To: Design
Subject: Kick-off, transforming truck toy

We want a toy truck that a child turns by hand into a robot and back. Our toy customers ask for one that is played with in both forms, with no loose parts to lose. Plan for 60,000 a year.

**Use**
- For ages 3 and up, indoors, to EN 71-1 and EN IEC 62115. The cells may be reached only with a tool, and the fastener must stay with its cover.
- The robot is about 230 mm tall on straight legs and stands unaided.
- The truck rolls on four wheels and is at most 180 mm wide. It must not sag or break when a child presses on its roof with 50 N.
- The cab opens upward by at least 75 degrees.
- The whole toy weighs at most 500 g with its cells.

**Posing**
- No motors. Arms and legs can be posed, and the legs can also be set a little apart. Every posed joint holds at least 1.5 times the moment of the weight that it carries.
- No step of the change needs more than 15 N from the child.
- An arm held straight out survives a sideways push of 30 N at the wrist.

**Light and sound**
- A light touch anywhere on the outside of the cab sets off light and sound, in either form, with no button to find.
- The supply is 4.5 V from cells sold in ordinary shops.

**Range**
- Later characters will have another face and tail. Keep what changes in one sub-assembly, and share the rest.

**Our shop**
- We mould and die-cast small parts, and have our own toolroom. Our moulds scatter by about ±0.1 mm across a joint, and we do not machine parts afterwards.
- Assembly is by hand, with screwdrivers and small presses. Nobody can adjust or sort joints one by one.

# The design

**Which piece of truck becomes which piece of robot**

The touch has to work in both forms, so the cab must stay outside in both. I could make the cab the robot's chest and fold a separate head out of it. That adds a head, a hinge and wires to a second place. I make the cab itself the head. Lamps, touch surface and face then sit in one sub-assembly, which hangs on the chest by one pin and one plug. A later character changes only that.

The forearms become the front fenders, each with a wheel. The hands fold inward and meet in the middle as grille and bumper. The legs fold back, and the shins form the bed.

The leg wheels could sit at the ankle or near the knee. A 60 mm wheel at the ankle would reach the floor and let the robot roll away. I put the axle 61 mm above the sole, which leaves 31 mm under the tyre when the robot stands.

Width decides how the front wheels are carried. The fender is 33 mm deep. A 20 mm wheel outside it would bring the truck to about 190 mm. So the fender arches over the wheel, and the tyre is hollow and takes the fender's wheel plate into its open side. The leg hub caps are now the widest place, at 156 mm.

For height, the sole lies 84.8 mm below the body's zero on straight legs, and the spoiler's end plates reach 144.4 above it. That makes 229 mm. The hip stands 45 mm behind the toe's tip and 42 mm ahead of the heel, because the heavy cab sits high and needs a long foot both ways.

**Zinc only where it answers a touch**

A plastic cab would need foil or a hidden switch to feel a finger everywhere. A zinc shell is its own electrode: one solder lug under the front screw connects it, on a boss that is masked from paint. At 1.3 mm, zinc weighs about 8.7 g per 1,000 mm², against 1.8 g for ABS at 1.7 mm. Each shin has roughly 10,000 mm² of wall, so two zinc shins alone would add about 140 g and break the 500 g limit. Only the cab is zinc.

The other shells are ABS. The shoulder links and thighs are acetal, because they carry pegs and balls that rub. The tyres are PP.

Windscreen, headlamp mask, spoiler, exhaust stacks and cab floor are ABS too, and bare ABS might not feel a finger. So they get a conductive primer under their paint, outside and round the edges, and couple to the zinc across the thin gaps between them. For the mask, 90 mm of edge pass 1.3 mm of zinc at a distance of 0.2 mm, which makes about 5 pF. If a light finger adds 1.5 pF, the two in series still leave about 1.2 pF for the sensor. The other pieces lie at least as close.

**Brakes that outlast the moulds' scatter**

Plain interference between plastic faces is the simplest brake. At 0.1 mm of interference, a scatter of ±0.1 mm gives anything from no grip to double. Ratchets hold well, but only in steps, and the truck needs its own exact angles. I squeeze NBR O-rings instead. A 1.5 mm cord in a gap of 1.15 mm is squeezed 23 %, and ±0.1 mm moves that only between 17 and 30 %. Nobody has to adjust anything.

My estimates at the least squeeze, with the weight's moment in brackets, in N mm, all still to be tested:

- cab 85 (40)
- shoulder swing 205 (37), shoulder lift 105 (37)
- elbow 105 (19), wrist 14 (2)
- hip 195, and 120 sideways (55)
- knee 150 (21), foot 14 (1)

The cab is the tightest of these, at 2.1 times. But the cord itself varies by ±0.08 mm (ISO 3601-1). A thin one is squeezed only about 12 %, which brings the cab to about 1.4 times and the hip sideways to just under 1.5, so the gap must become narrower. In a crouch each knee carries up to half of 450 g at 42 mm, or 93 N mm, which a thin cord would hold only about 1.1 times; the true share is still to be worked out. The shoulder's swing is the stiffest to move: 205 N mm on a 40 mm upper arm is 5.1 N at the elbow, and more with a tighter ring.

The hip could be two crossed hinges with a link between them. A 12 mm ball on the thigh, held between two rings in a split socket, gives stride and 10 degrees to each side in one piece. The shoulder needs 180 degrees of swing and 97 of lift, too much for a ball on a neck, so there I accept a link with a peg one way and a pin the other.

The arm's push settles the shoulder. The upper arm's tongue is 7.4 × 11 mm at its root, where a small coring hole leaves a section modulus of 96 mm³. With 30 N at the wrist, 93 mm away, it sees 29 MPa. The link's 9.6 mm peg, cored to about 4 mm, sees about 40 MPa in acetal. I expect damage from about 40 N, or less as drawn: both roots are sharp corners, which these sums leave out, and must be rounded. The slim link has no room for a thicker tongue.

**A truck that stands on stops**

If the friction rings carried the truck, a hand on the roof would make it squat. So in truck form each fender lies under its wing's edge, each thigh under a rest on the chest's back, and the edge of each shin in a fork higher up on the back. The force passes from wheel to chest without turning a joint. The front and rear tyres then reach the road within about 0.1 mm of each other over a wheelbase of 85 mm, and the lowest point of the body clears the road by 6 mm.

The axles are 3 mm cold-headed steel. If half of the 50 N lands on one rear wheel, 25 N acts 14.5 mm outside the shin's wall. That is 363 N mm on 2.65 mm³, or 137 MPa, which suits this steel.

The hands lock by a tab and a socket in each tip, with a small springy catch. I estimate 8 N for the pair. Lead-ins let one arm come home after the other.

**Moulds, pins and the split of the chest**

At 60,000 a year every shell earns its own mould. The chest parts in the plane through hips and shoulders, so balls and pegs are laid in and shut up with screws. The wings are a separate moulding that closes the shoulders from the front. Walls draft by about a degree, and places where mould halves shut on each other slope by more. Slides core the pin holes, since we do not drill. The fender needs them for its wrist bore and its panel lines.

The pins and axles are headed steel, knurled where they bite. The shoulder and knee pins are knurled at the tip, so that they also tie both cheeks together against the ring.

**Cells, board and nine wires**

Three AAA cells would give 4.5 V, but they are 44.5 mm long and the chest's lower screw wells leave 41 mm between them. Three LR44 button cells make a stack of 16.2 mm. The price is little charge, so they will need changing more often. There is no switch, because a toy that is switched off would miss the touch. Awake, the touch sensor draws 3 µA, and I allow the sleeping controller 1 µA. That is 35 mAh a year from cells that hold about 110, so waiting alone would empty them in about three years. The controller has to play once for each touch and wait until the finger has left, so that a toy wedged in a box doesn't play its cells flat; its firmware isn't in the model yet. Their door hooks in at one end and is held at the other by an M2 screw, which a washer on its neck keeps in the door.

The board is 36 × 20 mm, with sockets of 2, 3 and 5 ways, so no plug fits another's place. Speaker, cells and board stay in the chest, and no wire enters a limb. Five wires go to the cab. They run through a hollow knuckle round the hinge pin, inside a hood on the chest's back, so they stay covered at any tilt. A cable tie at each end takes the pull, and a loop in the chest takes up the slack.

**Order of assembly and service**

The cab is filled from below, from behind and from the sides: windscreen, headlamp mask with lenses and LEDs, lug, exhaust stacks and spoiler. Its floor then shuts it with three screws. Arms and legs are built as units. The chest's back takes contacts and board, then the arms, then the wings with two screws. The cab's plug goes down through the hood, and the cab is pinned while the chest is still open in front. Legs, chest front and three screws follow, then cells and door. The user opens only the door. Those three chest screws give access to speaker and plugs; to take out the board, the cab and the wings must come off too.

**Against the brief**

- Height about 230 mm: met, 229 mm. Standing unaided: to be tested; the soles reach 45 mm ahead of the hips and 42 mm behind them.
- Width up to 180 mm: met, 156 mm. Rolling on four wheels: to be tested, as the moulds' scatter may lift one tyre.
- No loose parts in either form: met, nothing comes off in the change. Legs set apart: met, 10 degrees each.
- Cab opening at least 75 degrees: met; the spoiler lands on the hood at about 90.
- Mass up to 500 g: I estimate 400 to 450 g, to be weighed.
- 50 N on the roof: the axles bear it; stops and shells are to be tested.
- Holding 1.5 times the weight: missed by estimate with a thin cord, 1.4 at the cab and perhaps 1.1 at a crouching knee; to be tested with the narrower gap.
- 15 N to change form: to be tested. The bumper takes about 8 N, and a shoulder with a tight ring may take more.
- 30 N at the wrist: to be tested with rounded roots. The tongue and peg are the arm's weak spot.
- Touch anywhere on the cab: to be tested through the paint, with a light finger on the zinc shell and on each primed plastic piece. By the sum above the plastic keeps about three quarters of the signal, and no switch has to be on. A hand on the hood comes close to the floor's knuckle, and the test must show that it doesn't set off the sound.
- 4.5 V from shop cells: met. Tool-only access with a captive fastener: met. The remaining tests of both standards are still to be done.
- Later characters: met for face and spoiler; only the cab sub-assembly changes. If "tail" means the truck's rear end, the shins and feet change too, which we must ask.
- No adjusting and no machining: met by the cored holes, and by the rings once their gap is narrower.
- Only screwdrivers and small presses: missed so far. Stacks and door insert need heat, other parts glue or solder; the shop must say if it can do that.

design.py (build123d, millimetres) builds the pieces and their assembly, and ends with product, the parts list, where each made piece names the folder of its shop programs. Its other words: bodies: what moves as one, the first standing still; joins: how the copies of a body hold; joints: a tree, each at 0 in the pose drawn; stops: copies that meet at the end of a range; followers: pushed along until they touch; cables: drawn only; order: each copy with the way it comes from, and how far; show: about six seconds of the product at work; limbs: a latch, tab or flap that bends as part of its piece; yearly: how many are made in a year; spec: the ratings, loads, sizes and flows of such a product; drives: what moves each axis. Part 1 of 3:

FILE: design.py
"""Transforming truck robot: a hand-posed toy with a die-cast cab that answers a touch with light and sound."""

import math
from functools import cache

from build123d import *


# Cab, wings and chest share the body's frame: x = 0 in the middle, y = 0 through hips and shoulders, z up from 3 below the truck's road.
# Limbs are drawn for the +x side as they lie in the truck, legs as they stand.

# ---- walls, fits and fasteners
WALL, ZINC_WALL, RIB, TIE_RIB = 1.7, 1.3, 1.2, 1.4
DRAFT, RIB_DRAFT = 1.0, 0.6
SHUT_DRAFT, EDGE_DRAFT = 5, 3.5  # where a mould's halves shut on each other, and of a piece's faces that run on into such a place
CORNER_R, ROOT_R = 0.9, 0.5  # inside corners: between walls, and at the roots of ribs and bosses
GAP, PLAY = 0.15, 0.2  # between shells; in running fits and round inserts
LINE_W, LINE_DEPTH, DOT_D = 0.7, 0.35, 1.7  # moulded panel lines
SCREW_D, SCREW_L, BOARD_SCREW_L, SCREW_HEAD = 2.3, 8, 6, (4.4, 1.9)
PILOT_D, ZINC_PILOT_D, CLEAR_D, BOSS_D, WELL_D = 1.9, 2.1, 2.6, 4.6, 5.2  # pilots at their mouths
PIN_D, PIN_HEAD, PIN_SEAT, PIN_EYE = 2.5, (4.0, 0.8), 2.46, 2.7  # the pin's knurl bites in its seat, and the eye runs free
AXLE_D, AXLE_HEAD, AXLE_SEAT, AXLE_BORE, END_PLAY = 3.0, (5.5, 1.2), 2.96, 3.2, 0.25
# Every posed joint is braked by O-rings of NBR 80, squeezed 23 % (17 to 30 % over the moulds' scatter).
# At the least squeeze they hold, in N mm, against the weight's moment in brackets: cab 85 (40), with the give of its ears counted,
# swing 205 (37), lift 105 (37), elbow 105 (19), wrist 14 (2), hip 195 and 120 in splay (55), knee 150 (21), foot 14 (1).
RING_CORD, RING_GAP, THRUST_LAND = 1.5, 1.15, 0.2  # the gap that squeezes a ring; the face that it presses
# A ring that goes in sideways lies stretched in a groove, and a ramp on the other piece presses it home.
RING_GROOVE, RING_STRETCH, RING_FREE, RING_RAMP = 1.85, 0.3, 0.25, (1, 0.55)  # the groove's width; on the bore; between the two faces; length and rise
SMALL_RING, MEDIUM_RING, LARGE_RING, SHOULDER_RING = 2, 6, 8, 9  # bores
RING_POCKET = (4.7, 1.9)  # for a small ring, stretched on a pin
SHOULDER_PIN_L, KNEE_PIN_L, WRIST_PIN_L, TOE_PIN_L = 15.3, 21.3, 41, 47.5
ARM_AXLE_L, LEG_AXLE_L = 29, 47

# ---- axes
HIP_X, HIP_Z, HIP_BALL_X = 28, 25.5, 12.5
SHOULDER_X, SHOULDER_Z = 53, 81
CAB_HINGE = (32.4, 95.2)  # y, z
UPPER_ARM_L, UPPER_ARM_SLANT = 40, 5.5  # the arm leans in from shoulder to elbow
THIGH_L, THIGH_SLANT = 42, 14  # the thigh leans out from hip to knee
ELBOW = (9.5, 38.5, 10)  # in the forearm, whose origin is on the axle at its inner face
WRIST = (6.4, -21)
KNEE = (21.5, 18, 69.5)  # in the shin, whose origin is the sole's front inner corner
LEG_AXLE = (16.5, 61)
TOE_HINGE = (25, 5, 5)
CAB_RANGE, SWING_RANGE, LIFT_RANGE, ELBOW_RANGE, WRIST_RANGE = (0, 90), (-90, 90), (-1, 96), (-8, 92), (0, 90)
# The truck stands on stops: each fender under its wing's edge, each thigh under a rest, and each shin in a fork on the back.
TRUCK_BEND, TRUCK_STRIDE, TRUCK_FLEX = 4.4, 94, 40  # elbow, hip and knee
HIP_RANGE, HIP_PLAY, KNEE_RANGE, FOOT_RANGE = (-60, TRUCK_STRIDE), 10, (0, 100), (0, 90)  # the shin's inner wall ends the knee's range

SWING, LIFT, BEND, FOLD = (2, 2.5), (92.5, 90.5), (12, 7), (88, 86)
STRIDE, SPLAY, FLEX = (-49, -20), (1.5, 0), (89.2, 20.6)

# ---- cab
CAB_HALF, CAB_REAR, CAB_SEAM, CAB_REAR_SEAM, CAB_RAMP = 30, 27, 78, 102, (-26, 14)
# A facet is given by three of its corners, on the +x side.
NOSE = [(7, -48.7, 78), (29.5, -44.3, 78), (7, -43.6, 96.5)]
PROW, PROW_HALF, PROW_RISE = [(0, -50.8, 78), (7, -49.8, 78), (0, -45.4, 96.8)], 7, 0.7
BONNET = [(0, -44, 96.8), (0, -13, 104.6), (29, -39, 97)]
BONNET_EDGE = [(29.6, -39, 94.8), (24, -8, 105), (29.5, -8, 99.7)]
SCREEN = [(0, -13.6, 104), (22, -9.2, 104), (0, -3.6, 118.8)]
CABIN_SIDE = [(26.2, -8, 104), (27.4, 25, 104), (23.4, 0, 119.5)]
ROOF = [(0, -2.5, 119.6), (0, 23, 130.4), (23, 23, 129.8)]
ROOF_TOP, ROOF_BAND, ROOF_RISE = 130.6, [(15, -4), (17, 22.5)], 0.6
WINDSCREEN = [(0, 106), (18, 106), (22.4, 108.6), (20.4, 117.6), (0, 117.2)]  # x, z
SIDE_WINDOW = [(-4, 109), (2, 118), (16, 123), (16, 111.5)]  # y, z
MASK = [(0, 65), (8.6, 65.6), (8.9, 79.2), (21.3, 79.6), (22, 89.7), (7, 88.8), (0, 88)]
LAMP_X, LAMP_Z, LAMP_POCKET = 16.2, 83.4, [(10.5, 82), (13, 80.6), (20.2, 80.8), (20.6, 87), (10.5, 86.2)]
LAMP_FLOOR, MASK_BACK, LENS_Y, LENS_D, LENS_SLEEVE = -42, -40, -40.8, 3.6, (5.2, 4.4)
MASK_EAR = (19, 24, 81, 86.5)  # x and z from and to
EAR_BRACE_X, EAR_BRACE = 22.5, [(-39, 55), (-39, 84), (-37, 84), (-20, 68), (-20, 55)]  # behind the ribs that back the ears: y, z
SNOUT_POST = (4, 0.4, 1.8, 88.5)  # between the mask and the cab's front screw boss: width, gap to the mask, thickness, top
SNOUT_CORE = [(0, 66.8), (7, 67.3), (7.3, 86.8), (0, 86.2)]
NOSE_SLOT = (25.6, 88, 2.2, 12)  # x, z, width, height
BROW_LINE_X, VENTS, VENT_COUNT, VENT_PITCH, VENT_W = 14, [(11.5, -23), (19, -18)], 3, 4.6, 2
BONNET_PANEL, BONNET_FIELD = [(9, -15), (9, -36), (14, -36), (22, -26), (21, -13)], (4.2, -36, -15)  # the sunk field in the middle: half width, y from and to
CAB_SCREWS = [(0, -35, CAB_SEAM), (-12, 19.5, CAB_REAR_SEAM), (12, 19.5, CAB_REAR_SEAM)]
LUG_T = 0.4  # the touch electrode's solder lug
BUMPER_Z, BUMPER_Y, BUMPER_RECESS = 59.6, -46.3, (19.5, 26, 63.2, 67)
# The cab turns on a hollow knuckle in a hood on the back. Its wires run inside both, so that they are covered at any tilt.
KNUCKLE_R, KNUCKLE_CHEEK, KNUCKLE_SILL, KNUCKLE_MOUTH = 8, (12.4, 16.4), 2.1, 3.6  # x from and to; z of the way in and y of the way out, from the axis
CAB_EAR, EAR_R, EAR_FOOT = (KNUCKLE_CHEEK[1] + RING_FREE, KNUCKLE_CHEEK[1] + RING_FREE + 4), 5.2, 64
HOOD_REAR, HOOD_TOP, HOOD_FLOOR, HOOD_CORNER = 12, 2.8, -10.8, 5  # from the axis; the spoiler lands on its top at 90 degrees
SCREEN_RIB_X, SCREEN_RIB, SCREEN_RIB_FLANGE = 12.6, [(-8, 60), (-8, 116), (2, 116), (15, 101.5), (18, 101.5), (18, 60)], (8, 0.4, 114)  # y, z; width, y, top
HITCH_NOTCH_Y = -41.6  # the floor swings clear of the hitch by 0.6

# ---- spoiler and stacks
SPOILER_PLATE = [(30.5, 102), (31.2, 114), (33, 124), (37.5, 131.5)]  # x, z
SPOILER_TOP = [(27.3, 102), (28.6, 131), (31, 135.6), (35, 140), (42, 146)]  # y, z
SPOILER_EDGE = [(0, 37), (15, 37.8), (33, 39.3), (47, 37.8)]  # x, y
SPOILER_HALF, SPOILER_LOW, SPOILER_RIB_X = 44.2, 132.5, 16.5
SPOILER_LINE_Y, SPOILER_LINE_Z = SPOILER_TOP[2]  # the line across the wing is a step with a level floor, which leaves no lip
END_PLATE, END_PLATE_FLARE = [(24.5, 131), (33, 131), (41, 141), (38.5, 144.6), (35, 143.4), (24.5, 134)], 10
SPOILER_TAB, SPOILER_TAB_T, SPOILER_FIN_X, SPOILER_FIN = (22, 15.5), 2.4, (27.7, 29.5), [(11, 106.5), (29, 106.5), (29, 129), (24, 120), (11, 107.6)]
STACK_AT, STACK_LEAN, STACK_MITRE = (35.8, 1, 98.8), 5, 3
STACK_D, STACK_H, PIPE_D, PIPE_TIP, PIPE_BEND = 10, 28, 6.4, (9.6, 35), 3.8
STACK_HOLES, STACK_HOLE_D, STACK_DIMPLES, PIPE_SEAMS = (4.8, 12.8, 20.8), 3.2, (8.8, 24.6), (0, 0.5, 1)  # the seams lie at these shares of the bend
STACK_PEGS = [(-0.8, (7.4, 4.4), (6.2, 3.4)), (9.3, (8, 3.4), (7, 2.6))]  # height; section outside the cab, and through its wall
STAKE_HEAD = (2, 1.4)  # how much wider a peg's staked head is, and how thick

# ---- wings
WING_TOP = [(35, -21.3, 93.1), (53, -17, 92.7), (52, 23.8, 105.7)]
WING_FRONT = [(35, -21.3, 93.1), (53, -17, 92.7), (31, -36.5, 64.8)]
WING_TIERS = [(0, 0, 51.8, 35.5), (1.0, 1.6, 64.3, 44), (2.0, 3.0, 73, 51)]  # sunk on top, sunk in front, outer x at the crease and at the bottom
WING_BOTTOM, WING_REAR = 65.8, 24
STACK_GROOVE = (41.3, (-27.5, 81), (24, 105.5))  # outer x; y and z of its floor at both ends
CHANNEL_HALF, DECK_FRONT, DECK_SLOPE, DECK_TONGUE, DECK_SHOULDER = 30.6, (-35, 60.5), 30, 25.5, -24
PEG_D, FLANGE_D, FLANGE_T, SWING_LUG, SWING_STOP_T = 9.6, 13.6, 3, (9.5, 6), 2.8

# ---- chest
CHEST_HALF, CHEST_SEAM = 42.4, 65.4
CHEST_REAR, BEARING_T, RIM_POINT_Y = 24, 2.4, -31.5
BELLY_FRONT = [(0, -44.6, 58), (27, -39.3, 58), (21.3, -25.7, 33.2)]
BELLY_CHEEK = [(27, -39.3, 58), (42, -14, 63), (21.3, -25.7, 33.2)]
BELLY_SIDE = [(42.4, 0, 64.5), (33.4, 0, 36.8), (42.1, -14, 64.5)]
BELLY_BOTTOM = [(21.3, -25.7, 33.2), (33.4, 0, 36.7), (21.3, 0, 32.6)]
BELLY_CHIN = [(0, -31, 35.5), (21.3, -25.7, 33.2), (0, -12, 27)]
PELVIS_HALF, PELVIS_FRONT, PELVIS_BOTTOM = 18.8, 12.5, 18.6
CODPIECE = [(15.3, 19), (11.3, 9)]  # x, z
HITCH, HITCH_REAR = (6.5, 53.5, 61, -49.3), -42.9  # half width, z from and to, front
HITCH_CROSS = [(0, -2.2), (1.6, -2.2), (1.6, -1), (4, -1), (4, 1), (1.6, 1), (1.6, 2.6), (0, 2.6)]
SPEAKER_D, SPEAKER_Z, SPEAKER_Y, SPEAKER_H = 23, 43.2, -18.5, 5
SOUND_Z, SOUND_PITCH, SOUND_HOLE_D = 45.3, (7.2, 5), 2  # five holes in a cross
BELLY_LINES = [[(11.7, 56), (11.7, 47.5), (8.7, 42.5)], [(11.2, 43), (11.2, 36)], [(0, 38), (6, 38), (9.5, 34.6)], [(0, 34), (2, 34), (3.4, 32.6)]]  # x, z
BUCKLE, CODPIECE_RIM, RELIEF = (6.4, 19, 26), [(11.6, 18.4), (7, 10), (10.4, 10), (13.9, 18.4)], 0.6  # half width, z from and to; x, z; how far both stand proud
CHEST_SCREWS = [(0, HIP_Z, -0.2), (-24.5, 51, -16), (24.5, 51, -16)]  # x, z, y where the bosses meet
WING_SCREWS = [(-24.5, 70.5, -0.2), (24.5, 70.5, -0.2)]
BOSS_COLLAR = 1.2  # each screw well ends in a collar that locates the boss of the other shell
BALL_D, BALL_NECK_D, SOCKET_D, SOCKET_GAP, HIP_WINDOW = 12, 8, (6, 12.6), 6, (14, 11)
HIP_RING_Y = math.sqrt((BALL_D + RING_GAP) ** 2 - (MEDIUM_RING + RING_CORD) ** 2) / 2
BACK_SLOPE = [(0, 24, 42), (0, 11, 27), (20, 24, 42)]
HIP_REST = (30.3, 33.3, 21.5, 33.95)  # x from and to; y and z where the thigh bears on it
SHIN_FORK, FORK_STOP, FORK_RIB, FORK_LEAD = (54.8, 63.5, 32.5), (59, 27.7), 2, (2.4, 1.2)  # z from and to, and y of its mouth; z and y of the stop in it; depth and width of the lead-in

# ---- supply and board
CELL_D, CELL_H = 11.6, 5.4  # LR44, IEC 60086
BAY_X, BAY_Z, BAY_L, BAY_W, BAY_T = -1, 55, 21, 12.2, 1.5
BAY_RIB, CONTACT_GROOVE, NAIL_NOTCH = (2, 3.1), (0.35, 4.7), (12, 4.7, 9)  # from the end wall and from the bay's middle, for both; long, wide, deep
DOOR_HALF, DOOR_H, DOOR_Z, DOOR_SCREW_X, DOOR_HOOK = 17.5, 20, 53, 13.6, (8, 2.2)
DOOR_RIB = (8, 6.5)  # long and high; it shuts the nail notch
DOOR_SCREW, DOOR_SCREW_HEAD, DOOR_SINK = (2, 7), (4, 1.6), 0.6  # a captive M2 x 7 with the head of ISO 7045; unscrewed, it slides back on its neck clear of the insert
DOOR_SCREW_NECK, KEEPER = (1.5, 4.3), (4, 0.4, 1.28)  # across and long; the retaining washer that clips on it (DIN 6799 1.5): outside, thickness, mouth
INSERT = (3, 4)  # a heat-set M2 insert is drawn at the size of its hole, without the knurl that stands 0.2 proud
BAY_FLOOR, INSERT_Y = CHEST_REAR - WALL - BAY_W, CHEST_REAR - DOOR_SINK - DOOR_SCREW_NECK[1] - 0.1
CONTACT_T, CONTACT_PLATE, CONTACT_W, CONTACT_TAIL_W, CONTACT_TAIL = 0.25, (9, 10.8), 5, 3, 5  # the plate's width and height; the leaf's width
CONTACT_EYE, CONTACT_SET = (1.5, 1.2), 50  # the solder eye, from the tail's end and across; degrees that the tail is bent over
# The plate stands in two grooves, flat on the bay's end wall. The leaf is folded back over it and points down into the bay; it is drawn free.
# Cells of 5.4 press it in 1 with about 2.2 N, and the thinnest (5.0) still 0.4 with 0.8 N. The bay's ribs stop them short of its yield.
CONTACT_BEND, CONTACT_LEAF = 0.5, [(90, 1.45), (78, 8.2), (45, 2)]  # inner radius; each bend's angle, and the length after it
BOARD_SIZE, BOARD_CORNER, BOARD_Y, BOARD_Z, BOARD_HOLE_X = (36, 20, 1), 1, 16.3, 74.5, 14.5
BOARD_NOTCH = (9, 3)  # in its top edge, for the cab's lead and plug
LED_D, LED_FLANGE_D, LED_PITCH = 3, 3.8, 2.5  # T-1
PLUGS = {"supply": (-11, -6.5), "speaker": (11, -6.5), "cab": (0, -6.5)}  # on the board
PLUG_H, PLUG_PITCH, WIRE_D = 2.9, 1, 0.7  # JST SH; the wires are drawn into the sockets without their plugs
TIE, TIE_HEAD = (2.5, 1), (4.4, 3.5, 4.4)  # a cable tie at each end of the cab's lead takes the pull off lamps and plug

# ---- arms
LINK_R, LINK_W = 8, 15.4
TONGUE_T, TONGUE_HUB, TONGUE_ROOT, BRIDGE_ANGLE, LINK_CORE_D = 7.4, 5.9, 11, 40, 4
ROOT_BORE, TONGUE_POCKET = (7, 2.6), (45, 3, 5, 2.6)  # from the shoulder, and across; half angle, radii and depth of the pocket that cores its rim
ARM_RIB_D, ARM_RIBS = (12.6, 14), 4
ELBOW_EYE, ELBOW_SPIGOT_D, ELBOW_SHOULDER_D, ELBOW_SEAT_D = (6.5, 11.8), 6, 9, 11
ARM_POCKET = (6.2, 3.2)  # width, and depth past the middle
ELBOW_NOTCH = (-6.8, 6.4)  # its edges lie so far beside the upper arm's axis at the ends of the range
FENDER_R, FENDER_NOSE, FENDER_BOTTOM, FENDER_LIP = 38, -27.5, -4, 12
FENDER_SECTION = [(38, 2), (37.55, 26), (36, 30), (32.5, 33)]  # radius, x
NOSE_RAMP, PLATE_X, PLATE_R, LOBE_R, LOBE_X, COVER_T = [(26.5, -27.5), (33, -12.5)], 15, 22, 9.6, 22.5, 2
NOSE_SCREW, NOSE_WELL_D, NOSE_WELL_X = (-17, 30), 9, 23
WRIST_NOTCH, WRIST_R = (12, 3, 25), 5.5  # x to, z from and to
FENDER_LINES = [[(19, -21), (19, -8), (16, -4), (16, 8)], [(12, -15), (12, -8), (9, -4)], [(5, -14), (5, 2), (8, 6), (8, 16)], [(22, -2), (22, 14)], [(12.5, 2), (12.5, 20)]]
ARCH_LINE_R, NOSE_PANEL = 30.2, [[(14.5, 16), (22, 16), (22, 24), (14.5, 25)], [(14.5, 20), (22, 20)]]
PLATE_HOLES, PLATE_HOLE_D, PLATE_HOLE_R, PLATE_HOLE_STEP = 4, 3, 16, 33  # in the wheel plate: count, size, radius and degrees apart
AXLE_BOSS = (3.8, 6)  # x of its end, diameter
HAND_TIP, HAND_ROOT, HAND_W, HAND_Z, HAND_FACE, HAND_PLATE, HAND_PALM = -46, -10, 29, 16, -6.8, 2.6, 8.8
HAND_GROOVES, HAND_GROOVE, HAND_PITCH = 6, (-44, -16.5, 2.4, 1.1), 3.7
GRIP, THUMB = (-29, 2.5, 5.2), [(-12, -4.8), (-20.5, -4.8), (-23.5, 3), (-21.5, 11.5), (-14, 11.5), (-10.8, 3)]
FINGER_GAP = (4.6, 1.2, 5, 2)  # from the middle, wide, long, deep
THUMB_H, HAND_TAB, HAND_LIP = 6, (4.2, 6.5, 3.2, 6.3), 0.3  # the tab: thick, wide, long, from the middle; the back overhangs the finger tips
# Each tab clicks under a springy tongue in the other hand's socket; the two hold the bumper shut with about 8 N.
TAB_TAPER, SOCKET_W, SOCKET_LEAD = 1.8, 9, 1  # an arm that comes in on its arc finds the other hand
CATCH, CATCH_NIB, CATCH_BARB, CATCH_SLIT = (10.2, 4.4, 1.5), 2.4, 0.35, 1  # the tongue's length, width at the root and thickness

# ---- legs
BALL_CORE_D, SHIN_BOSS_D, CHEEK_H = 2.6, 5.6, 5.6
HIP_HEAD_D, HIP_STUB_D, THIGH_NECK_D, THIGH_RIB_D, THIGH_RIBS, KNEE_EYE = 17, 13, 12, (14, 15.6), 4, (6.5, 14)
THIGH_POCKET, THIGH_FLAT, KNEE_DISC = (7.6, 3.8), 6.9, (6.9, 7.75)  # width, and depth past the middle; the back that bears on the hip rest; radius and x of the face with the ring
SHIN_W, SHIN_TOP, TOWER_X = 50, 77, 32.5
SHIN_FRONT = [(0, 0), (1.2, 30), (9, 77)]  # y, z
SHIN_INNER = [(0, 0), (5.4, 48), (11.6, 77)]  # x, z
SHIN_REAR = [(60, 0), (53, 48), (48, 60), (37, 77)]  # y, z
SHIN_SCOOP = [(13, 77), (23, 73.5), (28, 65.2), (40, 60.3), (50, 57.2)]  # the inner wall's top edge, which stops the knee
SHIN_LEDGE, ARCH_REAR, ARCH_GAP = 30.5, 38, 1.8
TOE_WINDOW = [(19.9, -2), (19.9, 5), (21.5, 5), (17.4, 25)]  # x from the toe's middle, z
TOE_NOTCH_Y = 2 * TOE_HINGE[1] + 0.1  # the window runs on into the sole
KNEE_PLATE = (15.5, 31, 41, 50, 65.5, 3)  # x from and to; z of the ramp's foot, its head and the top; rise
SHIN_TAB = (16.5, 27.5, 2.2)  # x from and to, height
SHIN_LINES = [[(7.6, 49), (7, 36)], [(11, 49), (10.2, 30.5)], [(10.6, 39), (13.4, 35.5)], [(19.5, 40), (19.5, 34.5), (16.8, 31.7), (16.8, 27.6)], [(24.5, 40), (24.5, 30.6)], [(29.4, 40), (29.4, 28.6)]]
SHIN_BELT, KNEE_NOTCH_Z = [(6.6, 49), (15, 49)], 60  # the level line beside the knee plate; the nick in each of the plate's edges
SHIN_SIDE_LINES = [[(10, 8), (10, 20), (18, 26)], [(18, 8), (18, 15), (40, 15)], [(26, 22), (44, 22)], [(24, 8), (50, 8)]]
TOE_SECTIONS = [(2.5, 19, -26.2, 10), (8, 18.7, -25.2, 8.8), (12.5, 18.1, -22, 7.8), (16, 17.5, -16.8, 6.9), (19, 16.8, -10.5, 6), (21.5, 16.1, -4.5, 5.2), (23.5, 15.4, -0.5, 4.5)]  # z, half width, front, rear
TOE_RIM = (19.6, -27, 3)  # half width, front, height
TOE_SEAMS, TOE_SIDE_LINE = [(15.4, -13.6, -16.8), (8.5, -9.8, -10.4), (8, -4.6, -5.2)], [(2.5, 16), (-5.6, 14), (-5.6, 11), (-13, 9.7)]  # half width, y at the ends and in the middle; y, z
TOE_TAIL = (8, 16)  # half width, rear
TOE_BOSS_X, TOE_POCKET_X = 15.2, TOE_RIM[0] - RING_POCKET[1]  # the inner face of the pin's bosses, and the floor of the ring's pocket
TOE_COLLAR = (3.4, 2.5)  # round each pocket: how far it reaches from the pin, and the radius of its corners

# ---- wheels: tyre radius, width, cap radius, x of the tyre's inner edge on its limb
ARM_WHEEL, LEG_WHEEL = (25.2, 20, 17.2, 15.6), (30, 25, 18.6, 34.5)
TYRE_SHOULDER, TYRE_SEAM, TYRE_WEB, TYRE_RIBS, HUB_D, HUB_SUNK = 5.8, 5, 3, 6, 6.6, 1.65
CAP_DISH, CAP_BUTTON, CAP_FLUTES, FLUTE_W = (0.62, 0.7), 0.3, 30, 1.1  # the dish's floor and rim, and the button in it, as shares of the cap's radius
CAP_RISE, CAP_WALL, CAP_HOOKS, HOOK_PHASE, HOOK = 2, 1.5, 3, 30, (5.5, 1.1, 9.5, 0.45)  # a hook's width, thickness, depth and barb
GATE_RELIEF = (3.6, 0.8)  # wide and deep, in the tyre's recess: the vestige of the cap's gate lies free in it, whichever way the hooks go in


# ================================================================ sketches and stock features

def across(axis, at):
    """The sketch plane square to an axis. Its coordinates are (y, z) for x, (x, z) for y and (x, y) for z."""
    return {"x": Plane.YZ.offset(at), "y": Plane.XZ.offset(-at), "z": Plane.XY.offset(at)}[axis]


def along(axis, length):
    return Vector(*(length * (axis == name) for name in "xyz"))


def outline(points, corner=0):
    with BuildSketch() as sketch:
        with BuildLine():
            Polyline(*points, close=True)
        make_face()
        if corner:
            fillet(sketch.vertices(), corner)
    return sketch.sketch


def span(u0, u1, v0, v1, corner=0):
    return outline([(u0, v0), (u1, v0), (u1, v1), (u0, v1)], corner)


def circle(at, d):
    with BuildSketch() as sketch:
        with Locations(at):
            Circle(d / 2)
    return sketch.sketch


def oval(at, size, grow=0, turn=0):
    long, wide = (v + grow for v in size)
    with BuildSketch() as sketch:
        with Locations(at):
            if long > wide:
                SlotOverall(long, wide, rotation=turn)
            else:
                Circle(wide / 2)
    return sketch.sketch


def whole(half):
    """An outline that is symmetric about u = 0, from its right half."""
    return [*half, *((-u, v) for u, v in half[::-1] if u)]


def traces(lines, dots=True):
    """Fine lines along the given points, each with a dot at its end."""
    with BuildSketch() as sketch:
        for line in lines:
            for a, b in zip(line, line[1:]):
                with Locations(((a[0] + b[0]) / 2, (a[1] + b[1]) / 2)):
                    Rectangle(math.dist(a, b) + LINE_W / 2, LINE_W, rotation=math.degrees(math.atan2(b[1] - a[1], b[0] - a[0])))
            if dots:
                with Locations(line[-1]):
                    Circle(DOT_D / 2)
    return sketch.sketch


def pad(sketch, axis, start, end, lean=0):
    """A sketch extruded along an axis; its sides lean in by the draft from start to end."""
    plane, way = across(axis, start), along(axis, end - start)
    solids = []
    for face in sketch.faces():
        solid = Solid.extrude(plane * face, way)
        if lean:
            sides = [f for f in solid.faces() if abs(f.normal_at().dot(way.normalized())) < 0.5]
            solid = solid.draft(sides, Plane(plane.origin, z_dir=way), lean)
        solids.append(solid)
    return solids[0] if len(solids) == 1 else Part(solids)


def post(at, axis, start, end, d, lean=0):
    """A round boss or hole, d across at its start."""
    plane = Plane(across(axis, start).from_local_coords(at), z_dir=along(axis, end - start))
    length = abs(end - start)
    if lean:
        return Solid.make_cone(d / 2, d / 2 - length * math.tan(math.radians(lean)), length, plane)
    return Solid.make_cylinder(d / 2, length, plane)


def turned(profile, plane=Plane.XY, angle=360):
    """A profile of (radius, height) revolved about the plane's normal."""
    face = plane.location * (Plane.XZ * outline(profile).face())
    return Solid.revolve(face, angle, Axis(plane.origin, plane.z_dir))


def brick(x0, x1, y0, y1, z0, z1):
    return Solid.make_box(abs(x1 - x0), abs(y1 - y0), abs(z1 - z0), Plane((min(x0, x1), min(y0, y1), min(z0, z1))))


def facet(corners, out):
    """The plane through three corners, facing the way of out."""
    a, b, c = map(Vector, corners)
    normal = (b - a).cross(c - a)
    return Plane(a, z_dir=normal if normal.dot(Vector(out)) > 0 else -normal)


def facing(point, normal):
    return Plane(point, z_dir=normal)


def slope(degrees):
    return math.tan(math.radians(degrees))


def block(walls, ends=(), inset=0, past=0, twin=True):
    """A block trimmed to facets. Walls move in by inset, open ends move out by past; twin mirrors every facet about x = 0."""
    planes = [p.offset(-inset) for p in walls] + [p.offset(past) for p in ends]
    if twin:
        planes += [Plane((-p.origin.X, p.origin.Y, p.origin.Z), z_dir=(-p.z_dir.X, p.z_dir.Y, p.z_dir.Z)) for p in planes if abs(p.z_dir.X) > 1e-9]
    with BuildPart() as body:
        Box(500, 500, 500)
        for plane in planes:
            split(bisect_by=plane, keep=Keep.BOTTOM)
    return body.part.solid()


def soften(solid, radius, keep):
    """Rounds the edges whose middle passes the test."""
    return solid.fillet(radius, [e for e in solid.edges() if keep(e.center())]) if radius > 0.2 else solid


def touches(shape, at):
    return any(solid.is_inside(at, 0.01) for solid in shape.solids())


def round_inside(piece, radius, keep=lambda c: True, longer=0):
    """Rounds the sharp inside corners of the piece in hand that are longer than a given length, and whose middle passes the test."""
    solid, sides = piece.part.solid(), {}
    for face in solid.faces():
        for edge in face.edges():
            sides.setdefault(edge, []).append(face)
    corners = []
    for edge, faces in sides.items():
        if len(faces) == 2 and edge.length > longer and keep(middle := edge @ 0.5):
            a, b = (face.normal_at(middle) for face in faces)
            if a.get_angle(b) > 40 and solid.is_inside(middle + (a - b) * 0.02):
                corners.append(edge)
    fillet(corners, radius)


def blend(piece, *ribs, radius=ROOT_R, keep=lambda c: True, longer=0):
    """Joins ribs or bosses to the piece in hand, and rounds their roots."""
    join(*ribs)
    round_inside(piece, radius, lambda c: keep(c) and any(touches(rib, c) for rib in ribs), longer)


def pair(shape):
    return [shape, shape.mirror(Plane.YZ)]


def cut(*shapes):
    add([s for shape in shapes for s in shape.solids()], mode=Mode.SUBTRACT)


def join(*shapes):
    add([s for shape in shapes for s in shape.solids()])


def common(a, b):
    return Part((a & b).solids())


def other_hand(piece):
    with BuildPart() as part:
        add(piece)
        mirror(about=Plane.YZ, mode=Mode.REPLACE)
    return part.part


def pilot(at, axis, mouth, depth, lean=RIB_DRAFT, d=PILOT_D):
    """The cored hole for a thread-forming screw, with its lead-in; depth is signed along the axis."""
    plane = Plane(across(axis, mouth).from_local_coords(at), z_dir=along(axis, depth))
    r, deep = d / 2, abs(depth)
    return turned([(0, -0.05), (r + 0.35, -0.05), (r, 0.4), (r - deep * slope(lean), deep), (0, deep)], plane)


def ring_groove(at, axis, face, way, bore):
    """The groove for a friction ring, in a face that looks along the axis (way = 1) or against it (way = -1)."""
    r, deep = (bore + RING_STRETCH) / 2, RING_GAP - RING_FREE
    plane = Plane(across(axis, face).from_local_coords(at), z_dir=along(axis, way))
    return turned([(r, -deep), (r + RING_GROOVE, -deep), (r + RING_GROOVE + 0.02, 0.5), (r - 0.02, 0.5)], plane)


def from_hinge(*points):
    """Points (y, z) that are given from the cab's hinge."""
    return [(CAB_HINGE[0] + y, CAB_HINGE[1] + z) for y, z in points]


# ================================================================ cab

def bonnet_side():
    return facing((CAB_HALF, 0, CAB_SEAM), (1, 0, slope(1.5)))


@cache
def bonnet(inset=0):
    rear = facing((0, CAB_REAR, CAB_REAR_SEAM), (0, 1, slope(2)))
    body = block([facet(NOSE, (0, -1, 0)), facet(BONNET, (0, 0, 1)), facet(BONNET_EDGE, (1, 0, 1)), bonnet_side(), rear], [facing((0, 0, 70), (0, 0, -1))], inset, inset)
    return body if inset > 0 else soften(body, 1.6 - inset, lambda c: c.Y < 20 and c.Z > 75 and abs(c.X) > 5)


@cache
def cabin(inset=0):
    rear = facing((0, CAB_REAR, CAB_REAR_SEAM), (0, 1, slope(2)))
    walls = [facet(SCREEN, (0, -1, 0)), facet(CABIN_SIDE, (1, 0, 0)), facet(ROOF, (0, 0, 1)), facing((0, 0, ROOF_TOP), (0, 0, 1)), rear]
    body = block(walls, [facing((0, 0, 100), (0, 0, -1))], inset, 2 * inset)
    return body if inset > 0.6 else soften(body, 1.6 - inset, lambda c: c.Z > 105 and c.Y < 22 and abs(c.X) > 5)


@cache
def prow(inset=0):
    top = facet(BONNET, (0, 0, 1)).offset(PROW_RISE)
    return block([facet(PROW, (0, -1, 0)), top], [facing((PROW_HALF, 0, 96), (1, 0, slope(2))), facing((0, -10, 0), (0, 1, 0)), facing((0, 0, 70), (0, 0, -1))], inset)


def below_seam():
    """All that lies under the seam between the zinc cab and its plastic floor."""
    return pad(outline([(-90, CAB_SEAM), (CAB_RAMP[0], CAB_SEAM), (CAB_RAMP[1], CAB_REAR_SEAM), (90, CAB_REAR_SEAM), (90, 0), (-90, 0)]), "x", -90, 90)


def cab_room():
    return bonnet(ZINC_WALL) + cabin(ZINC_WALL)


def mask_outline(grow=0):
    with BuildSketch() as sketch:
        add(outline(whole(MASK)))
        if grow:
            offset(amount=grow, kind=Kind.INTERSECTION)
    return sketch.sketch


def screen_outline(grow=0):
    with BuildSketch() as sketch:
        add(outline(whole(WINDSCREEN)))
        if grow:
            offset(amount=grow, kind=Kind.INTERSECTION)
    return sketch.sketch


def cab_front_openings():
    x, z, w, h = NOSE_SLOT
    return [pad(mask_outline(GAP), "y", -38, -70, -DRAFT / 2) - cab_room().moved(Pos(0, 0.3, 0)) - brick(-40, 40, -80, 0, 0, CAB_SEAM - 1),
            pad(screen_outline(PLAY), "y", 3, -70) - cabin(ZINC_WALL + 0.2),
            *pair(pad(span(x - w / 2, x + w / 2, z - h / 2, z + h / 2, 0.9), "y", -38, -70) - bonnet(ZINC_WALL + 0.2))]


def stack_place(side=1):
    return Pos(side * STACK_AT[0], *STACK_AT[1:]) * Rot(STACK_LEAN, 0, 0) * Rot(0, 0, 0 if side > 0 else 180)


def cab_side_openings():
    """On the +x side: the stack's two peg holes and the sunk side window."""
    holes = [pad(oval(tuple((stack_place() * Pos(0, 0, z)).position)[1:], through, PLAY, STACK_LEAN), "x", 22.5, 60) for z, _, through in STACK_PEGS]
    return [*holes, pad(outline(SIDE_WINDOW, 1), "x", 15, 60) - cabin(0.5)]


def spoiler_notch():
    half = SPOILER_TAB[0] + GAP
    return brick(-half, half, CAB_REAR - 2.5, CAB_REAR + 1, CAB_REAR_SEAM - 1, CAB_REAR_SEAM + SPOILER_TAB_T + GAP)


@cache
def make_cab():
    with BuildPart() as cab:
        join(bonnet(), cabin(), prow())
        # raised roof band and bonnet panels
        (x0, y0), (x1, y1) = ROOF_BAND
        roof = block([facet(ROOF, (0, 0, 1)).offset(ROOF_RISE), facet(SCREEN, (0, -1, 0)).offset(-1.2), facing((0, 0, ROOF_TOP + ROOF_RISE / 2), (0, 0, 1)), facing((0, 0, 112), (0, 0, -1))])
        join(common(pad(outline(whole([(x0, y0), (x1, y1)])), "z", 112, 135), roof))
        join(*pair(common(pad(outline(BONNET_PANEL, 1), "z", 92, 110), bonnet(-0.5))))
        cut(cab_room())
        # three vents in each bonnet panel, the field between them, and the lines down the brow
        (xa, ya), (xb, yb) = VENTS
        for k in range(VENT_COUNT):
            vent = Pos(0, -k * VENT_PITCH) * outline([(xa, ya), (xb - k, yb), (xb - k, yb - VENT_W), (xa, ya - VENT_W)])
            cut(*pair(pad(vent, "z", 92, 110) - bonnet(0.2)))
        half, y0, y1 = BONNET_FIELD
        cut(pad(span(-half, half, y0, y1, 0.6), "z", 92, 110) - prow(LINE_DEPTH))
        cut(*pair(brick(BROW_LINE_X - LINE_W / 2, BROW_LINE_X + LINE_W / 2, -50, -40, 88, 99) - bonnet(0.25)))
        cut(below_seam(), *cab_front_openings())
        cut(*(s for opening in cab_side_openings() for s in pair(opening)))
        # screw bosses: the front one stands on the solder lug, the rear ones on the spoiler's tab
        for x, y, z in CAB_SCREWS:
            foot = z + (SPOILER_TAB_T if x else LUG_T)
            join(common(post((x, y), "z", foot, 135, BOSS_D, -DRAFT), cabin(ZINC_WALL / 2) if x else bonnet(ZINC_WALL / 2)))
            cut(pilot((x, y), "z", foot, SCREW_L + 1 - WALL - (foot - z), 2 * DRAFT, ZINC_PILOT_D))
        cut(spoiler_notch())
    return cab.part


@cache
def make_windscreen():
    with BuildPart() as screen:
        join(common(pad(screen_outline(), "y", 3, -20), cabin(0.1)) - cabin(ZINC_WALL + 0.5))
        # a flange behind the frame; the floor's two ribs hold it there
        flange = common(pad(screen_outline(0.9), "y", 3, -20), cabin(ZINC_WALL + 0.1)) - brick(-30, 30, -20, 5, 117.6, 125)
        join(common(flange, brick(-21, 21, -20, 5, 100, 125)))
        cut(block([facet(SCREEN, (0, -1, 0))], inset=ZINC_WALL + 1.1))
    return screen.part


def mask_front(inset=0):
    """The nose's face above and below the seam, which the mask follows."""
    chin = facet([PROW[0], PROW[1], (0, PROW[0][1] + 2.6, BUMPER_Z)], (0, -1, 0))
    snout = block([facet(PROW, (0, -1, 0)), chin], [facing((MASK[2][0], 0, 0), (1, 0, 0)), facing((0, 0, 0), (0, 1, 0))], inset)
    return snout + block([facet(NOSE, (0, -1, 0))], [facing((0, 0, 0), (0, 1, 0)), facing((0, 0, CAB_SEAM), (0, 0, -1)), facing((40, 0, 0), (1, 0, 0)), facing((0, 0, 95), (0, 0, 1))], inset)


def mask_core():
    """The snout's hollow, open to the rear."""
    return common(pad(outline(whole(SNOUT_CORE)), "y", MASK_BACK + 1, -60, DRAFT), mask_front(2))


@cache
def make_mask():
    with BuildPart() as mask:
        join(common(pad(mask_outline(-0.05), "y", MASK_BACK, -60, DRAFT / 2 + 0.1), mask_front(0.3)))
        # ears behind the cab's wall
        join(*pair(common(pad(span(*MASK_EAR), "y", MASK_BACK, -50, DRAFT), bonnet(ZINC_WALL + 0.1))))
        cut(*pair(pad(outline(LAMP_POCKET, 0.8), "y", LAMP_FLOOR, -60, -3)))
        cut(mask_core(), brick(-MASK[2][0], MASK[2][0], -60, LAMP_FLOOR, CAB_SEAM - LINE_W / 2, CAB_SEAM + LINE_W / 2) - mask_front(0.3 + LINE_DEPTH))
        for side in (-1, 1):
            at = (side * LAMP_X, LAMP_Z)
            join(post(at, "y", MASK_BACK - 0.1, MASK_BACK + 1.8, LENS_SLEEVE[0] + 2.2, 2 * DRAFT))
            cut(post(at, "y", LENS_Y + 0.1, LAMP_FLOOR - 1, LENS_D + PLAY, -2 * DRAFT), post(at, "y", LENS_Y, MASK_BACK + 3, LENS_SLEEVE[0] + PLAY))
    return mask.part


@cache
def make_lens():
    """A clear cap along z that takes the nose of a 3 mm LED (T-1); its sleeve is glued into the mask."""
    d, long = LENS_SLEEVE
    with BuildPart() as lens:
        Cylinder(d / 2, long, align=(Align.CENTER, Align.CENTER, Align.MAX))
        Cylinder(LENS_D / 2, 3, align=(Align.CENTER, Align.CENTER, Align.MIN))
        fillet(lens.edges().sort_by(Axis.Z)[-1], 1.5)
        with Locations((0, 0, -long)):
            Cone((LED_D + PLAY) / 2 + 0.04, (LED_D + PLAY) / 2, long - 0.1, align=(Align.CENTER, Align.CENTER, Align.MIN), mode=Mode.SUBTRACT)
        fillet([e for e in lens.edges() if abs(e.center().Z + 0.1) < 0.01], 1.3)
    return lens.part


def deck():
    return facing((0, *DECK_FRONT), (0, -slope(DECK_SLOPE), 1))


@cache
def tub(inset=0):
    front = facet([NOSE[0], NOSE[1], (NOSE[0][0], BUMPER_Y, BUMPER_Z)], (0, -1, 0))
    side = facing((CAB_HALF - 0.1, 0, CAB_SEAM), (1, 0, -slope(RIB_DRAFT)))
    under = Plane(deck().offset(0.02).origin, z_dir=-deck().z_dir)
    rear = facing((0, CAB_REAR, CAB_REAR_SEAM), (0, 1, -slope(DRAFT)))
    body = block([front, side, under, rear, facing((0, 0, BUMPER_Z), (0, 0, -1))], [facing((0, 0, 110), (0, 0, 1))], inset, inset)
    return body if inset > 0.7 else soften(body, 1.6, lambda c: c.Y < -40 and abs(c.X) > 25 and 70 < c.Z < 100)


def floor_front_openings():
    x0, x1, z0, z1 = BUMPER_RECESS
    return [pad(mask_outline(GAP), "y", -38, -70, -DRAFT / 2) - tub(WALL + 0.3) - brick(-40, 40, -80, 0, CAB_SEAM + 1, 100),
            brick(-HITCH[0] - 0.4, HITCH[0] + 0.4, -70, HITCH_NOTCH_Y, 50, HITCH[2] + 0.5),
            *pair(pad(span(x0, x1, z0, z1), "y", -38, -70) - tub(0.6)), brick(-MASK[1][0], MASK[1][0], BUMPER_Y + 1.2, -70, BUMPER_Z - 1, MASK[1][1] + 0.5) - tub(0.6)]


def floor_wells():
    return [post((x, y), "z", z - WALL, 50, WELL_D, -DRAFT) for x, y, z in CAB_SCREWS]


def trough():
    """The knuckle's hollow: the wires come in over a sill, pass over the pin, and leave downward behind it."""
    r, far = KNUCKLE_R - WALL, 2 * KNUCKLE_R
    with BuildSketch() as hollow:
        add(circle(CAB_HINGE, 2 * r))
        add(outline(from_hinge((-r, 0), (-r - 0.1, KNUCKLE_SILL), (-KNUCKLE_R, KNUCKLE_SILL), (-KNUCKLE_R, far), (far, far), (far, -far), (KNUCKLE_MOUTH, -far), (KNUCKLE_MOUTH, 0))))
    return common(pad(hollow.sketch, "x", -20, 20), block([facing((KNUCKLE_CHEEK[0], *CAB_HINGE), (1, 0, -slope(RIB_DRAFT)))]))


def knuckle_groove():
    return ring_groove(CAB_HINGE, "x", KNUCKLE_CHEEK[1], 1, MEDIUM_RING)


def screen_rib():
    """A rib with a cross flange, from the rear screw boss to the windscreen's back."""
    wide, y, top = SCREEN_RIB_FLANGE
    web = block([facing((SCREEN_RIB_X + s * RIB / 2, 0, top), (s, 0, slope(RIB_DRAFT))) for s in (-1, 1)] + [facing((0, SCREEN_RIB[0][0] + 1.5, top), (0, -1, slope(DRAFT)))], twin=False)
    flange = pad(span(SCREEN_RIB_X - wide / 2, SCREEN_RIB_X + wide / 2, y - RIB / 2, y + RIB / 2), "z", top, 60, -RIB_DRAFT)
    behind = block([facet(SCREEN, (0, -1, 0)), Plane(deck().origin, z_dir=-deck().z_dir).offset(ZINC_WALL + 0.3)], inset=ZINC_WALL + 1.1 + GAP)
    return common(common(pad(outline(SCREEN_RIB), "x", 0, 30), web) + flange, behind)


def ear_brace():
    """A gusset from the floor to the rib behind the mask's ear."""
    web = block([facing((EAR_BRACE_X + s * RIB / 2, 0, EAR_BRACE[1][1]), (s, 0, slope(RIB_DRAFT))) for s in (-1, 1)], twin=False)
    return common(pad(outline(EAR_BRACE), "x", 0, CAB_HALF), web)


def snout_post():
    """It rises along the front screw well, and passes a knock on the snout on to the cab's zinc boss."""
    wide, gap, thick, top = SNOUT_POST
    bar = pad(span(-wide / 2, wide / 2, MASK_BACK + gap, MASK_BACK + gap + thick), "z", top, 55, -RIB_DRAFT)
    return bar.chamfer(0.5, None, bar.faces().sort_by(Axis.Z)[-1].edges())


@cache
def make_cab_floor():
    with BuildPart() as floor:
        add(tub())
        cut(tub(WALL))
        add(below_seam(), mode=Mode.INTERSECT)
        round_inside(floor, CORNER_R)
        inside = tub(WALL / 2) + brick(-20, 20, -20, 20, 100, 120)
        blend(floor, *(common(post((x, y), "z", z, 55, WELL_D + 2.6, -DRAFT), inside) for x, y, z in CAB_SCREWS), keep=lambda c: c.Y < 0)
        join(common(snout_post(), inside))
        blend(floor, *pair(screen_rib()), keep=lambda c: c.Z < CAB_REAR_SEAM - 1)
        # ribs that pilot the cab and back the mask's ears
        y0, y1 = MASK_BACK + 0.25, MASK_BACK + 0.25 + RIB + 0.2
        blend(floor, *pair(common(pad(span(21, CAB_HALF, y0, y1), "z", CAB_SEAM, 55, -RIB_DRAFT), inside)))
        join(*pair(pad(span(21, CAB_HALF - ZINC_WALL - 0.3, y0, y1), "z", CAB_SEAM, CAB_SEAM + 7, RIB_DRAFT)))
        blend(floor, *pair(common(ear_brace(), inside)), keep=lambda c: c.Y > y1 + 3)
        # the knuckle; its cheeks run on into the rear screw bosses, and each has a groove for a friction ring
        y, z = CAB_HINGE
        inner, outer = KNUCKLE_CHEEK
        with BuildSketch() as knuckle:
            add(circle(CAB_HINGE, 2 * KNUCKLE_R))
            add(span(CAB_REAR - 1, y, z, CAB_REAR_SEAM))
            add(span(0, 60, 0, CAB_REAR_SEAM), mode=Mode.INTERSECT)
        join(pad(knuckle.sketch, "x", -outer, outer))
        join(*pair(common(pad(span(inner + 0.2, outer - 1.2, CAB_SCREWS[1][1], CAB_REAR), "z", CAB_REAR_SEAM, 80, -RIB_DRAFT), inside)))
        cut(trough(), *pair(knuckle_groove()), post(CAB_HINGE, "x", -30, 30, PIN_EYE))
        cut(*floor_wells(), *floor_front_openings())
        cut(*(post((x, y), "z", z - 3, z + 1, CLEAR_D) for x, y, z in CAB_SCREWS))
    return floor.part


def spoiler_under(drop=0):
    """All that lies under the spoiler's upper face, seen from the side."""
    (y0, z0), (y1, z1), *wing = SPOILER_TOP
    with BuildSketch() as side:
        with BuildLine():
            Spline((y1, z1), *wing)
            Polyline(wing[-1], (70, wing[-1][1]), (70, 60), (y0, 60), (y0, z0), (y1, z1))
        make_face()
    return pad(side.sketch, "x", -90, 90).moved(Pos(0, drop, -drop * 0.45))


def spoiler_end():
    return facing((SPOILER_HALF, 0, SPOILER_LOW), (1, 0, -slope(END_PLATE_FLARE)))


def end_plate():
    flare = spoiler_end()
    return common(pad(outline(END_PLATE, 0.8), "x", 40, 52), block([flare.offset(1.2), Plane(flare.offset(-0.5).origin, z_dir=-flare.z_dir)], twin=False))


def lid_ends():
    return block([facing((KNUCKLE_CHEEK[0] - 0.2, 0, CAB_REAR_SEAM), (1, 0, -slope(RIB_DRAFT)))])


def knuckle_lid():
    """The quarter round at the spoiler's foot that shuts the knuckle."""
    with BuildSketch() as lid:
        add(sector(0, 90, KNUCKLE_R - WALL, KNUCKLE_R))
        add(outline([(0, KNUCKLE_R - WALL), (0, KNUCKLE_R), (-4, KNUCKLE_R + 0.1), (-4, CAB_REAR_SEAM - CAB_HINGE[1]), (-3, KNUCKLE_R - WALL)]))
    return common(pad(Pos(*CAB_HINGE) * lid.sketch, "x", -20, 20), lid_ends())


@cache
def make_spoiler():
    with BuildPart() as spoiler:
        with BuildSketch() as face:
            with BuildLine():
                flank = Spline(*SPOILER_PLATE)
                Polyline(flank @ 1, (SPOILER_HALF + 1, SPOILER_PLATE[-1][1]), (SPOILER_HALF + 3, 150), (0, 150), (0, CAB_REAR_SEAM), flank @ 0)
            make_face()
            mirror(about=Plane.YZ)
        with BuildSketch() as top:
            with BuildLine():
                edge = Spline(*((-x, y) for x, y in SPOILER_EDGE[:0:-1]), *SPOILER_EDGE)
                Polyline(edge @ 1, (SPOILER_EDGE[-1][0], 0), (-SPOILER_EDGE[-1][0], 0), edge @ 0)
            make_face()
        join(spoiler_under() - spoiler_under(2))
        join(*pair(common(brick(SPOILER_RIB_X - 0.9, SPOILER_RIB_X + 0.9, SPOILER_TOP[1][0] + 0.05, 45, SPOILER_TOP[1][1], 150), spoiler_under(-1.2) - spoiler_under(1))))
        cut(*(brick(x0, x1, SPOILER_TOP[1][0], SPOILER_LINE_Y + LINE_W, SPOILER_LINE_Z, 140) for x0, x1 in ((-50, -SPOILER_RIB_X - 1.5), (1.5 - SPOILER_RIB_X, SPOILER_RIB_X - 1.5), (SPOILER_RIB_X + 1.5, 50))))
        add(pad(face.sketch, "y", 20, 50), mode=Mode.INTERSECT)
        add(pad(top.sketch, "z", 90, 150), mode=Mode.INTERSECT)
        add(block([spoiler_end()], inset=-0.5), mode=Mode.INTERSECT)
        join(*pair(end_plate() - spoiler_under(2.4)))
        # fins along the cab's shoulders, and the tab that the cab's rear screws clamp
        fin = block([facing((x, 0, SPOILER_FIN[0][1]), (side, 0, slope(RIB_DRAFT))) for x, side in zip(SPOILER_FIN_X, (-1, 1))], twin=False)
        join(*pair(common(pad(outline(SPOILER_FIN), "x", 25, 32), fin)))
        half, front = SPOILER_TAB
        blend(spoiler, pad(span(-half, half, front, CAB_REAR + 1.5), "z", CAB_REAR_SEAM, CAB_REAR_SEAM + SPOILER_TAB_T), longer=half)
        join(knuckle_lid())
        cut(*(post((x, y), "z", z - 1, z + 3, CLEAR_D) for x, y, z in CAB_SCREWS[1:]))
    return spoiler.part

def stack_bores():
    height = PIPE_TIP[1]
    wide = STACK_D / 2 - 1.5
    return [turned([(0, -20), (wide + 0.2, -20), (wide, 0), (wide - 0.3, STACK_H - 2), (1.6, STACK_H - 1.5), (1.5, height - 3), (0, height - 3)]), post((0, height), "x", 2.5, 30, 3, -DRAFT)]


def peg_walls():
    """The cab's outer face at each peg, in the stack's frame."""
    for (z, *_), wall in zip(STACK_PEGS, (bonnet_side(), facet(CABIN_SIDE, (1, 0, 0)))):
        local = Plane(stack_place().inverse() * wall.location)
        yield facing(meet(local, across("y", 0), across("z", z)), (local.z_dir.X, 0, local.z_dir.Z))


@cache
def stack(staked):
    """Its two pegs stand on the cab's wall by their shoulders, and are heat-staked inside it."""
    reach, height = PIPE_TIP
    spread, thick = STAKE_HEAD
    with BuildPart() as part:
        Cylinder(STACK_D / 2, STACK_H, align=(Align.CENTER, Align.CENTER, Align.MIN))
        fillet(part.edges().sort_by(Axis.Z)[-1], 1)
        with BuildLine(Plane.XZ) as pipe:
            FilletPolyline((0, STACK_H - 1), (0, height), (reach, height), radius=PIPE_BEND)
        with BuildSketch(Plane.XY.offset(STACK_H - 1)):
            Circle(PIPE_D / 2)
        sweep(path=pipe.wire())
        bend = pipe.edges().filter_by(GeomType.CIRCLE)[0]
        with Locations(*(Plane(bend @ share, z_dir=bend % share) for share in PIPE_SEAMS)):
            Torus(PIPE_D / 2 + 0.05, 0.25, mode=Mode.SUBTRACT)
        cut(*(post((0, z), "y", side * (STACK_D / 2 - LINE_DEPTH), side * STACK_D, DOT_D + 0.3) for z in STACK_DIMPLES for side in (-1, 1)))
        cut(pad(outline([(0.5, 0), (STACK_D / 2 + 0.5, STACK_MITRE), (STACK_D / 2 + 0.5, 0)]), "y", -STACK_D, STACK_D))
        for (z, outside, through), wall in zip(STACK_PEGS, peg_walls()):
            bar = lambda section, face: pad(section, "x", -STACK_D / 2 + 1.5, -30).split(face, Keep.TOP)
            inner, shank, head = wall.offset(-ZINC_WALL - 0.1), oval((0, z), through), oval((0, z), through, spread)
            join(bar(oval((0, z), outside), wall.offset(0.1)), bar(shank, inner.offset(-thick * (1 if staked else head.area / shank.area))))
            if staked:
                join(bar(head, inner.offset(-thick)).split(inner, Keep.BOTTOM))
        cut(*stack_bores(), *(post((0, z), "y", -8, 8, STACK_HOLE_D) for z in STACK_HOLES))
    return part.part


def make_stack():
    return stack(True)


# ================================================================ wings and chest

def wing_tier(k):
    """A step's top and front, and the upper and lower end of its outer edge."""
    down, back, x_top, x_low = WING_TIERS[k]
    roof, face = facet(WING_TOP, (0, 0, 1)).offset(-down), facet(WING_FRONT, (0, -1, 0)).offset(-back)
    return roof, face, meet(roof, face, across("x", x_top)), meet(across("z", WING_BOTTOM), face, across("x", x_low))


def wing_ends():
    """The planes of the wing's outer edge, along its top and down its front."""
    *_, corner, foot = wing_tier(-1)
    return facing(corner, (1, slope(DRAFT), 0)), facet([corner, foot, corner + Vector(-slope(DRAFT), 1, 0)], (1, 0, 0))


def groove_floor(way=1):
    """The floor of the stack's groove, facing up (way = 1) or down."""
    _, low, high = STACK_GROOVE
    return facet([(0, *low), (1, *low), (0, *high)], (0, 0, way))


@cache
def wing_body(inset=0, past=0):
    """Both stepped wings with the sloping deck between them, solid underneath."""
    bottom, rear = facing((0, 0, WING_BOTTOM), (0, 0, -1)), facing((0, WING_REAR, 0), (0, 1, 0))
    channel = facing((CHANNEL_HALF, WING_REAR, 0), (-1, -slope(RIB_DRAFT), 0))
    side, tip = wing_ends()
    with BuildPart() as wing:
        for k, (_, _, x_top, _) in enumerate(WING_TIERS):
            roof, face, corner, foot = wing_tier(k)
            if k < len(WING_TIERS) - 1:
                tail = meet(roof, rear, facing((x_top - 0.5, 0, 0), (1, 0, 0)))
                risers = [facet([corner, tail, corner + Vector(1, 0, 0) - roof.z_dir * 1.5], (1, 0, 0)), facet([corner, foot, corner + Vector(1.3, 0, -0.6) - face.z_dir * 1.5], (1, -1, 0))]
                join(block([roof, face, channel, *risers], [bottom, rear], inset, past, twin=False))
            else:
                join(block([roof, face, channel], [bottom, rear, side], inset, past, twin=False))
        split(bisect_by=tip.offset(past), keep=Keep.BOTTOM)
        # the groove that the exhaust stack stands in
        cut(block([groove_floor(-1), facing((STACK_GROOVE[0], WING_REAR, 0), (1, slope(DRAFT), 0))], inset=-inset, twin=False))
        mirror(about=Plane.YZ)
        join(block([deck()], [facing((CHANNEL_HALF + 3, 0, 0), (1, 0, 0)), facing((0, DECK_SHOULDER, 0), (0, -1, 0)), bottom, rear], inset, past))
        join(block([deck()], [facing((DECK_TONGUE, 0, 0), (1, 0, 0)), facing((0, DECK_FRONT[0], 0), (0, -1, 0)), facing((0, 0, DECK_FRONT[1] - 1.2), (0, 0, -1)), rear], inset, past))
    return wing.part


def meet(a, b, c):
    """The corner where three planes meet."""
    n, d = [p.z_dir for p in (a, b, c)], [p.z_dir.dot(p.origin) for p in (a, b, c)]
    return (n[1].cross(n[2]) * d[0] + n[2].cross(n[0]) * d[1] + n[0].cross(n[1]) * d[2]) / n[0].dot(n[1].cross(n[2]))


def peg_bore():
    """Both shoulder bearings, half in the wings and half in the chest's back."""
    return post((0, SHOULDER_Z), "x", -50, 50, PEG_D + PLAY)


def bearing_ramps(way):
    """They lead the shoulders' friction rings past the parting, into the front half (way = -1) or the rear one (way = 1)."""
    x, (long, rise) = CHEST_HALF - BEARING_T, RING_RAMP
    return pair(pad(outline([(x - rise, 2 * long * way), (x + 2 * rise, -long * way), (x - rise, -long * way)]), "z", SHOULDER_Z - FLANGE_D / 2 - 1.5, SHOULDER_Z + FLANGE_D / 2 + 1.5))


@cache
def make_wings():
    inner = CHEST_HALF - BEARING_T
    with BuildPart() as wings:
        add(wing_body())
        cut(wing_body(WALL, 10))
        round_inside(wings, CORNER_R, lambda c: c.Y > DECK_SHOULDER / 2 and abs(c.X) < CHEST_HALF + 2 or abs(c.X) < CHEST_HALF, longer=10)
        under = wing_body(WALL / 2)
        # the chest's upper side walls with their half bearings, and the swing stops
        blend(wings, *pair(common(pad(span(inner, CHEST_HALF, WING_BOTTOM + 0.4, 110), "y", -0.1, -45, -RIB_DRAFT), under)), longer=5)
        join(*pair(common(pad(span(CHANNEL_HALF + 1.5, inner + 1, WING_BOTTOM + 0.5, WING_BOTTOM + 2), "y", -12, -45, -RIB_DRAFT), under)))
        reach, thick = SWING_LUG
        for way in (-1, 1):
            low, high = sorted(SHOULDER_Z + way * r for r in (reach - SWING_STOP_T, reach))
            join(*pair(common(pad(span(inner - RING_GAP - FLANGE_T, inner + 1, low, high), "y", -thick / 2, -45, -RIB_DRAFT), under)))
        cut(*(common(peg_bore(), brick(s * 35, s * 50, -10, 10, 0, 120)) for s in (-1, 1)))
        for x, z, y in WING_SCREWS:
            blend(wings, common(post((x, z), "y", y, -40, BOSS_D, -RIB_DRAFT), under))
            cut(pilot((x, z), "y", y, -11))
        cut(*bearing_ramps(-1))
    return wings.part
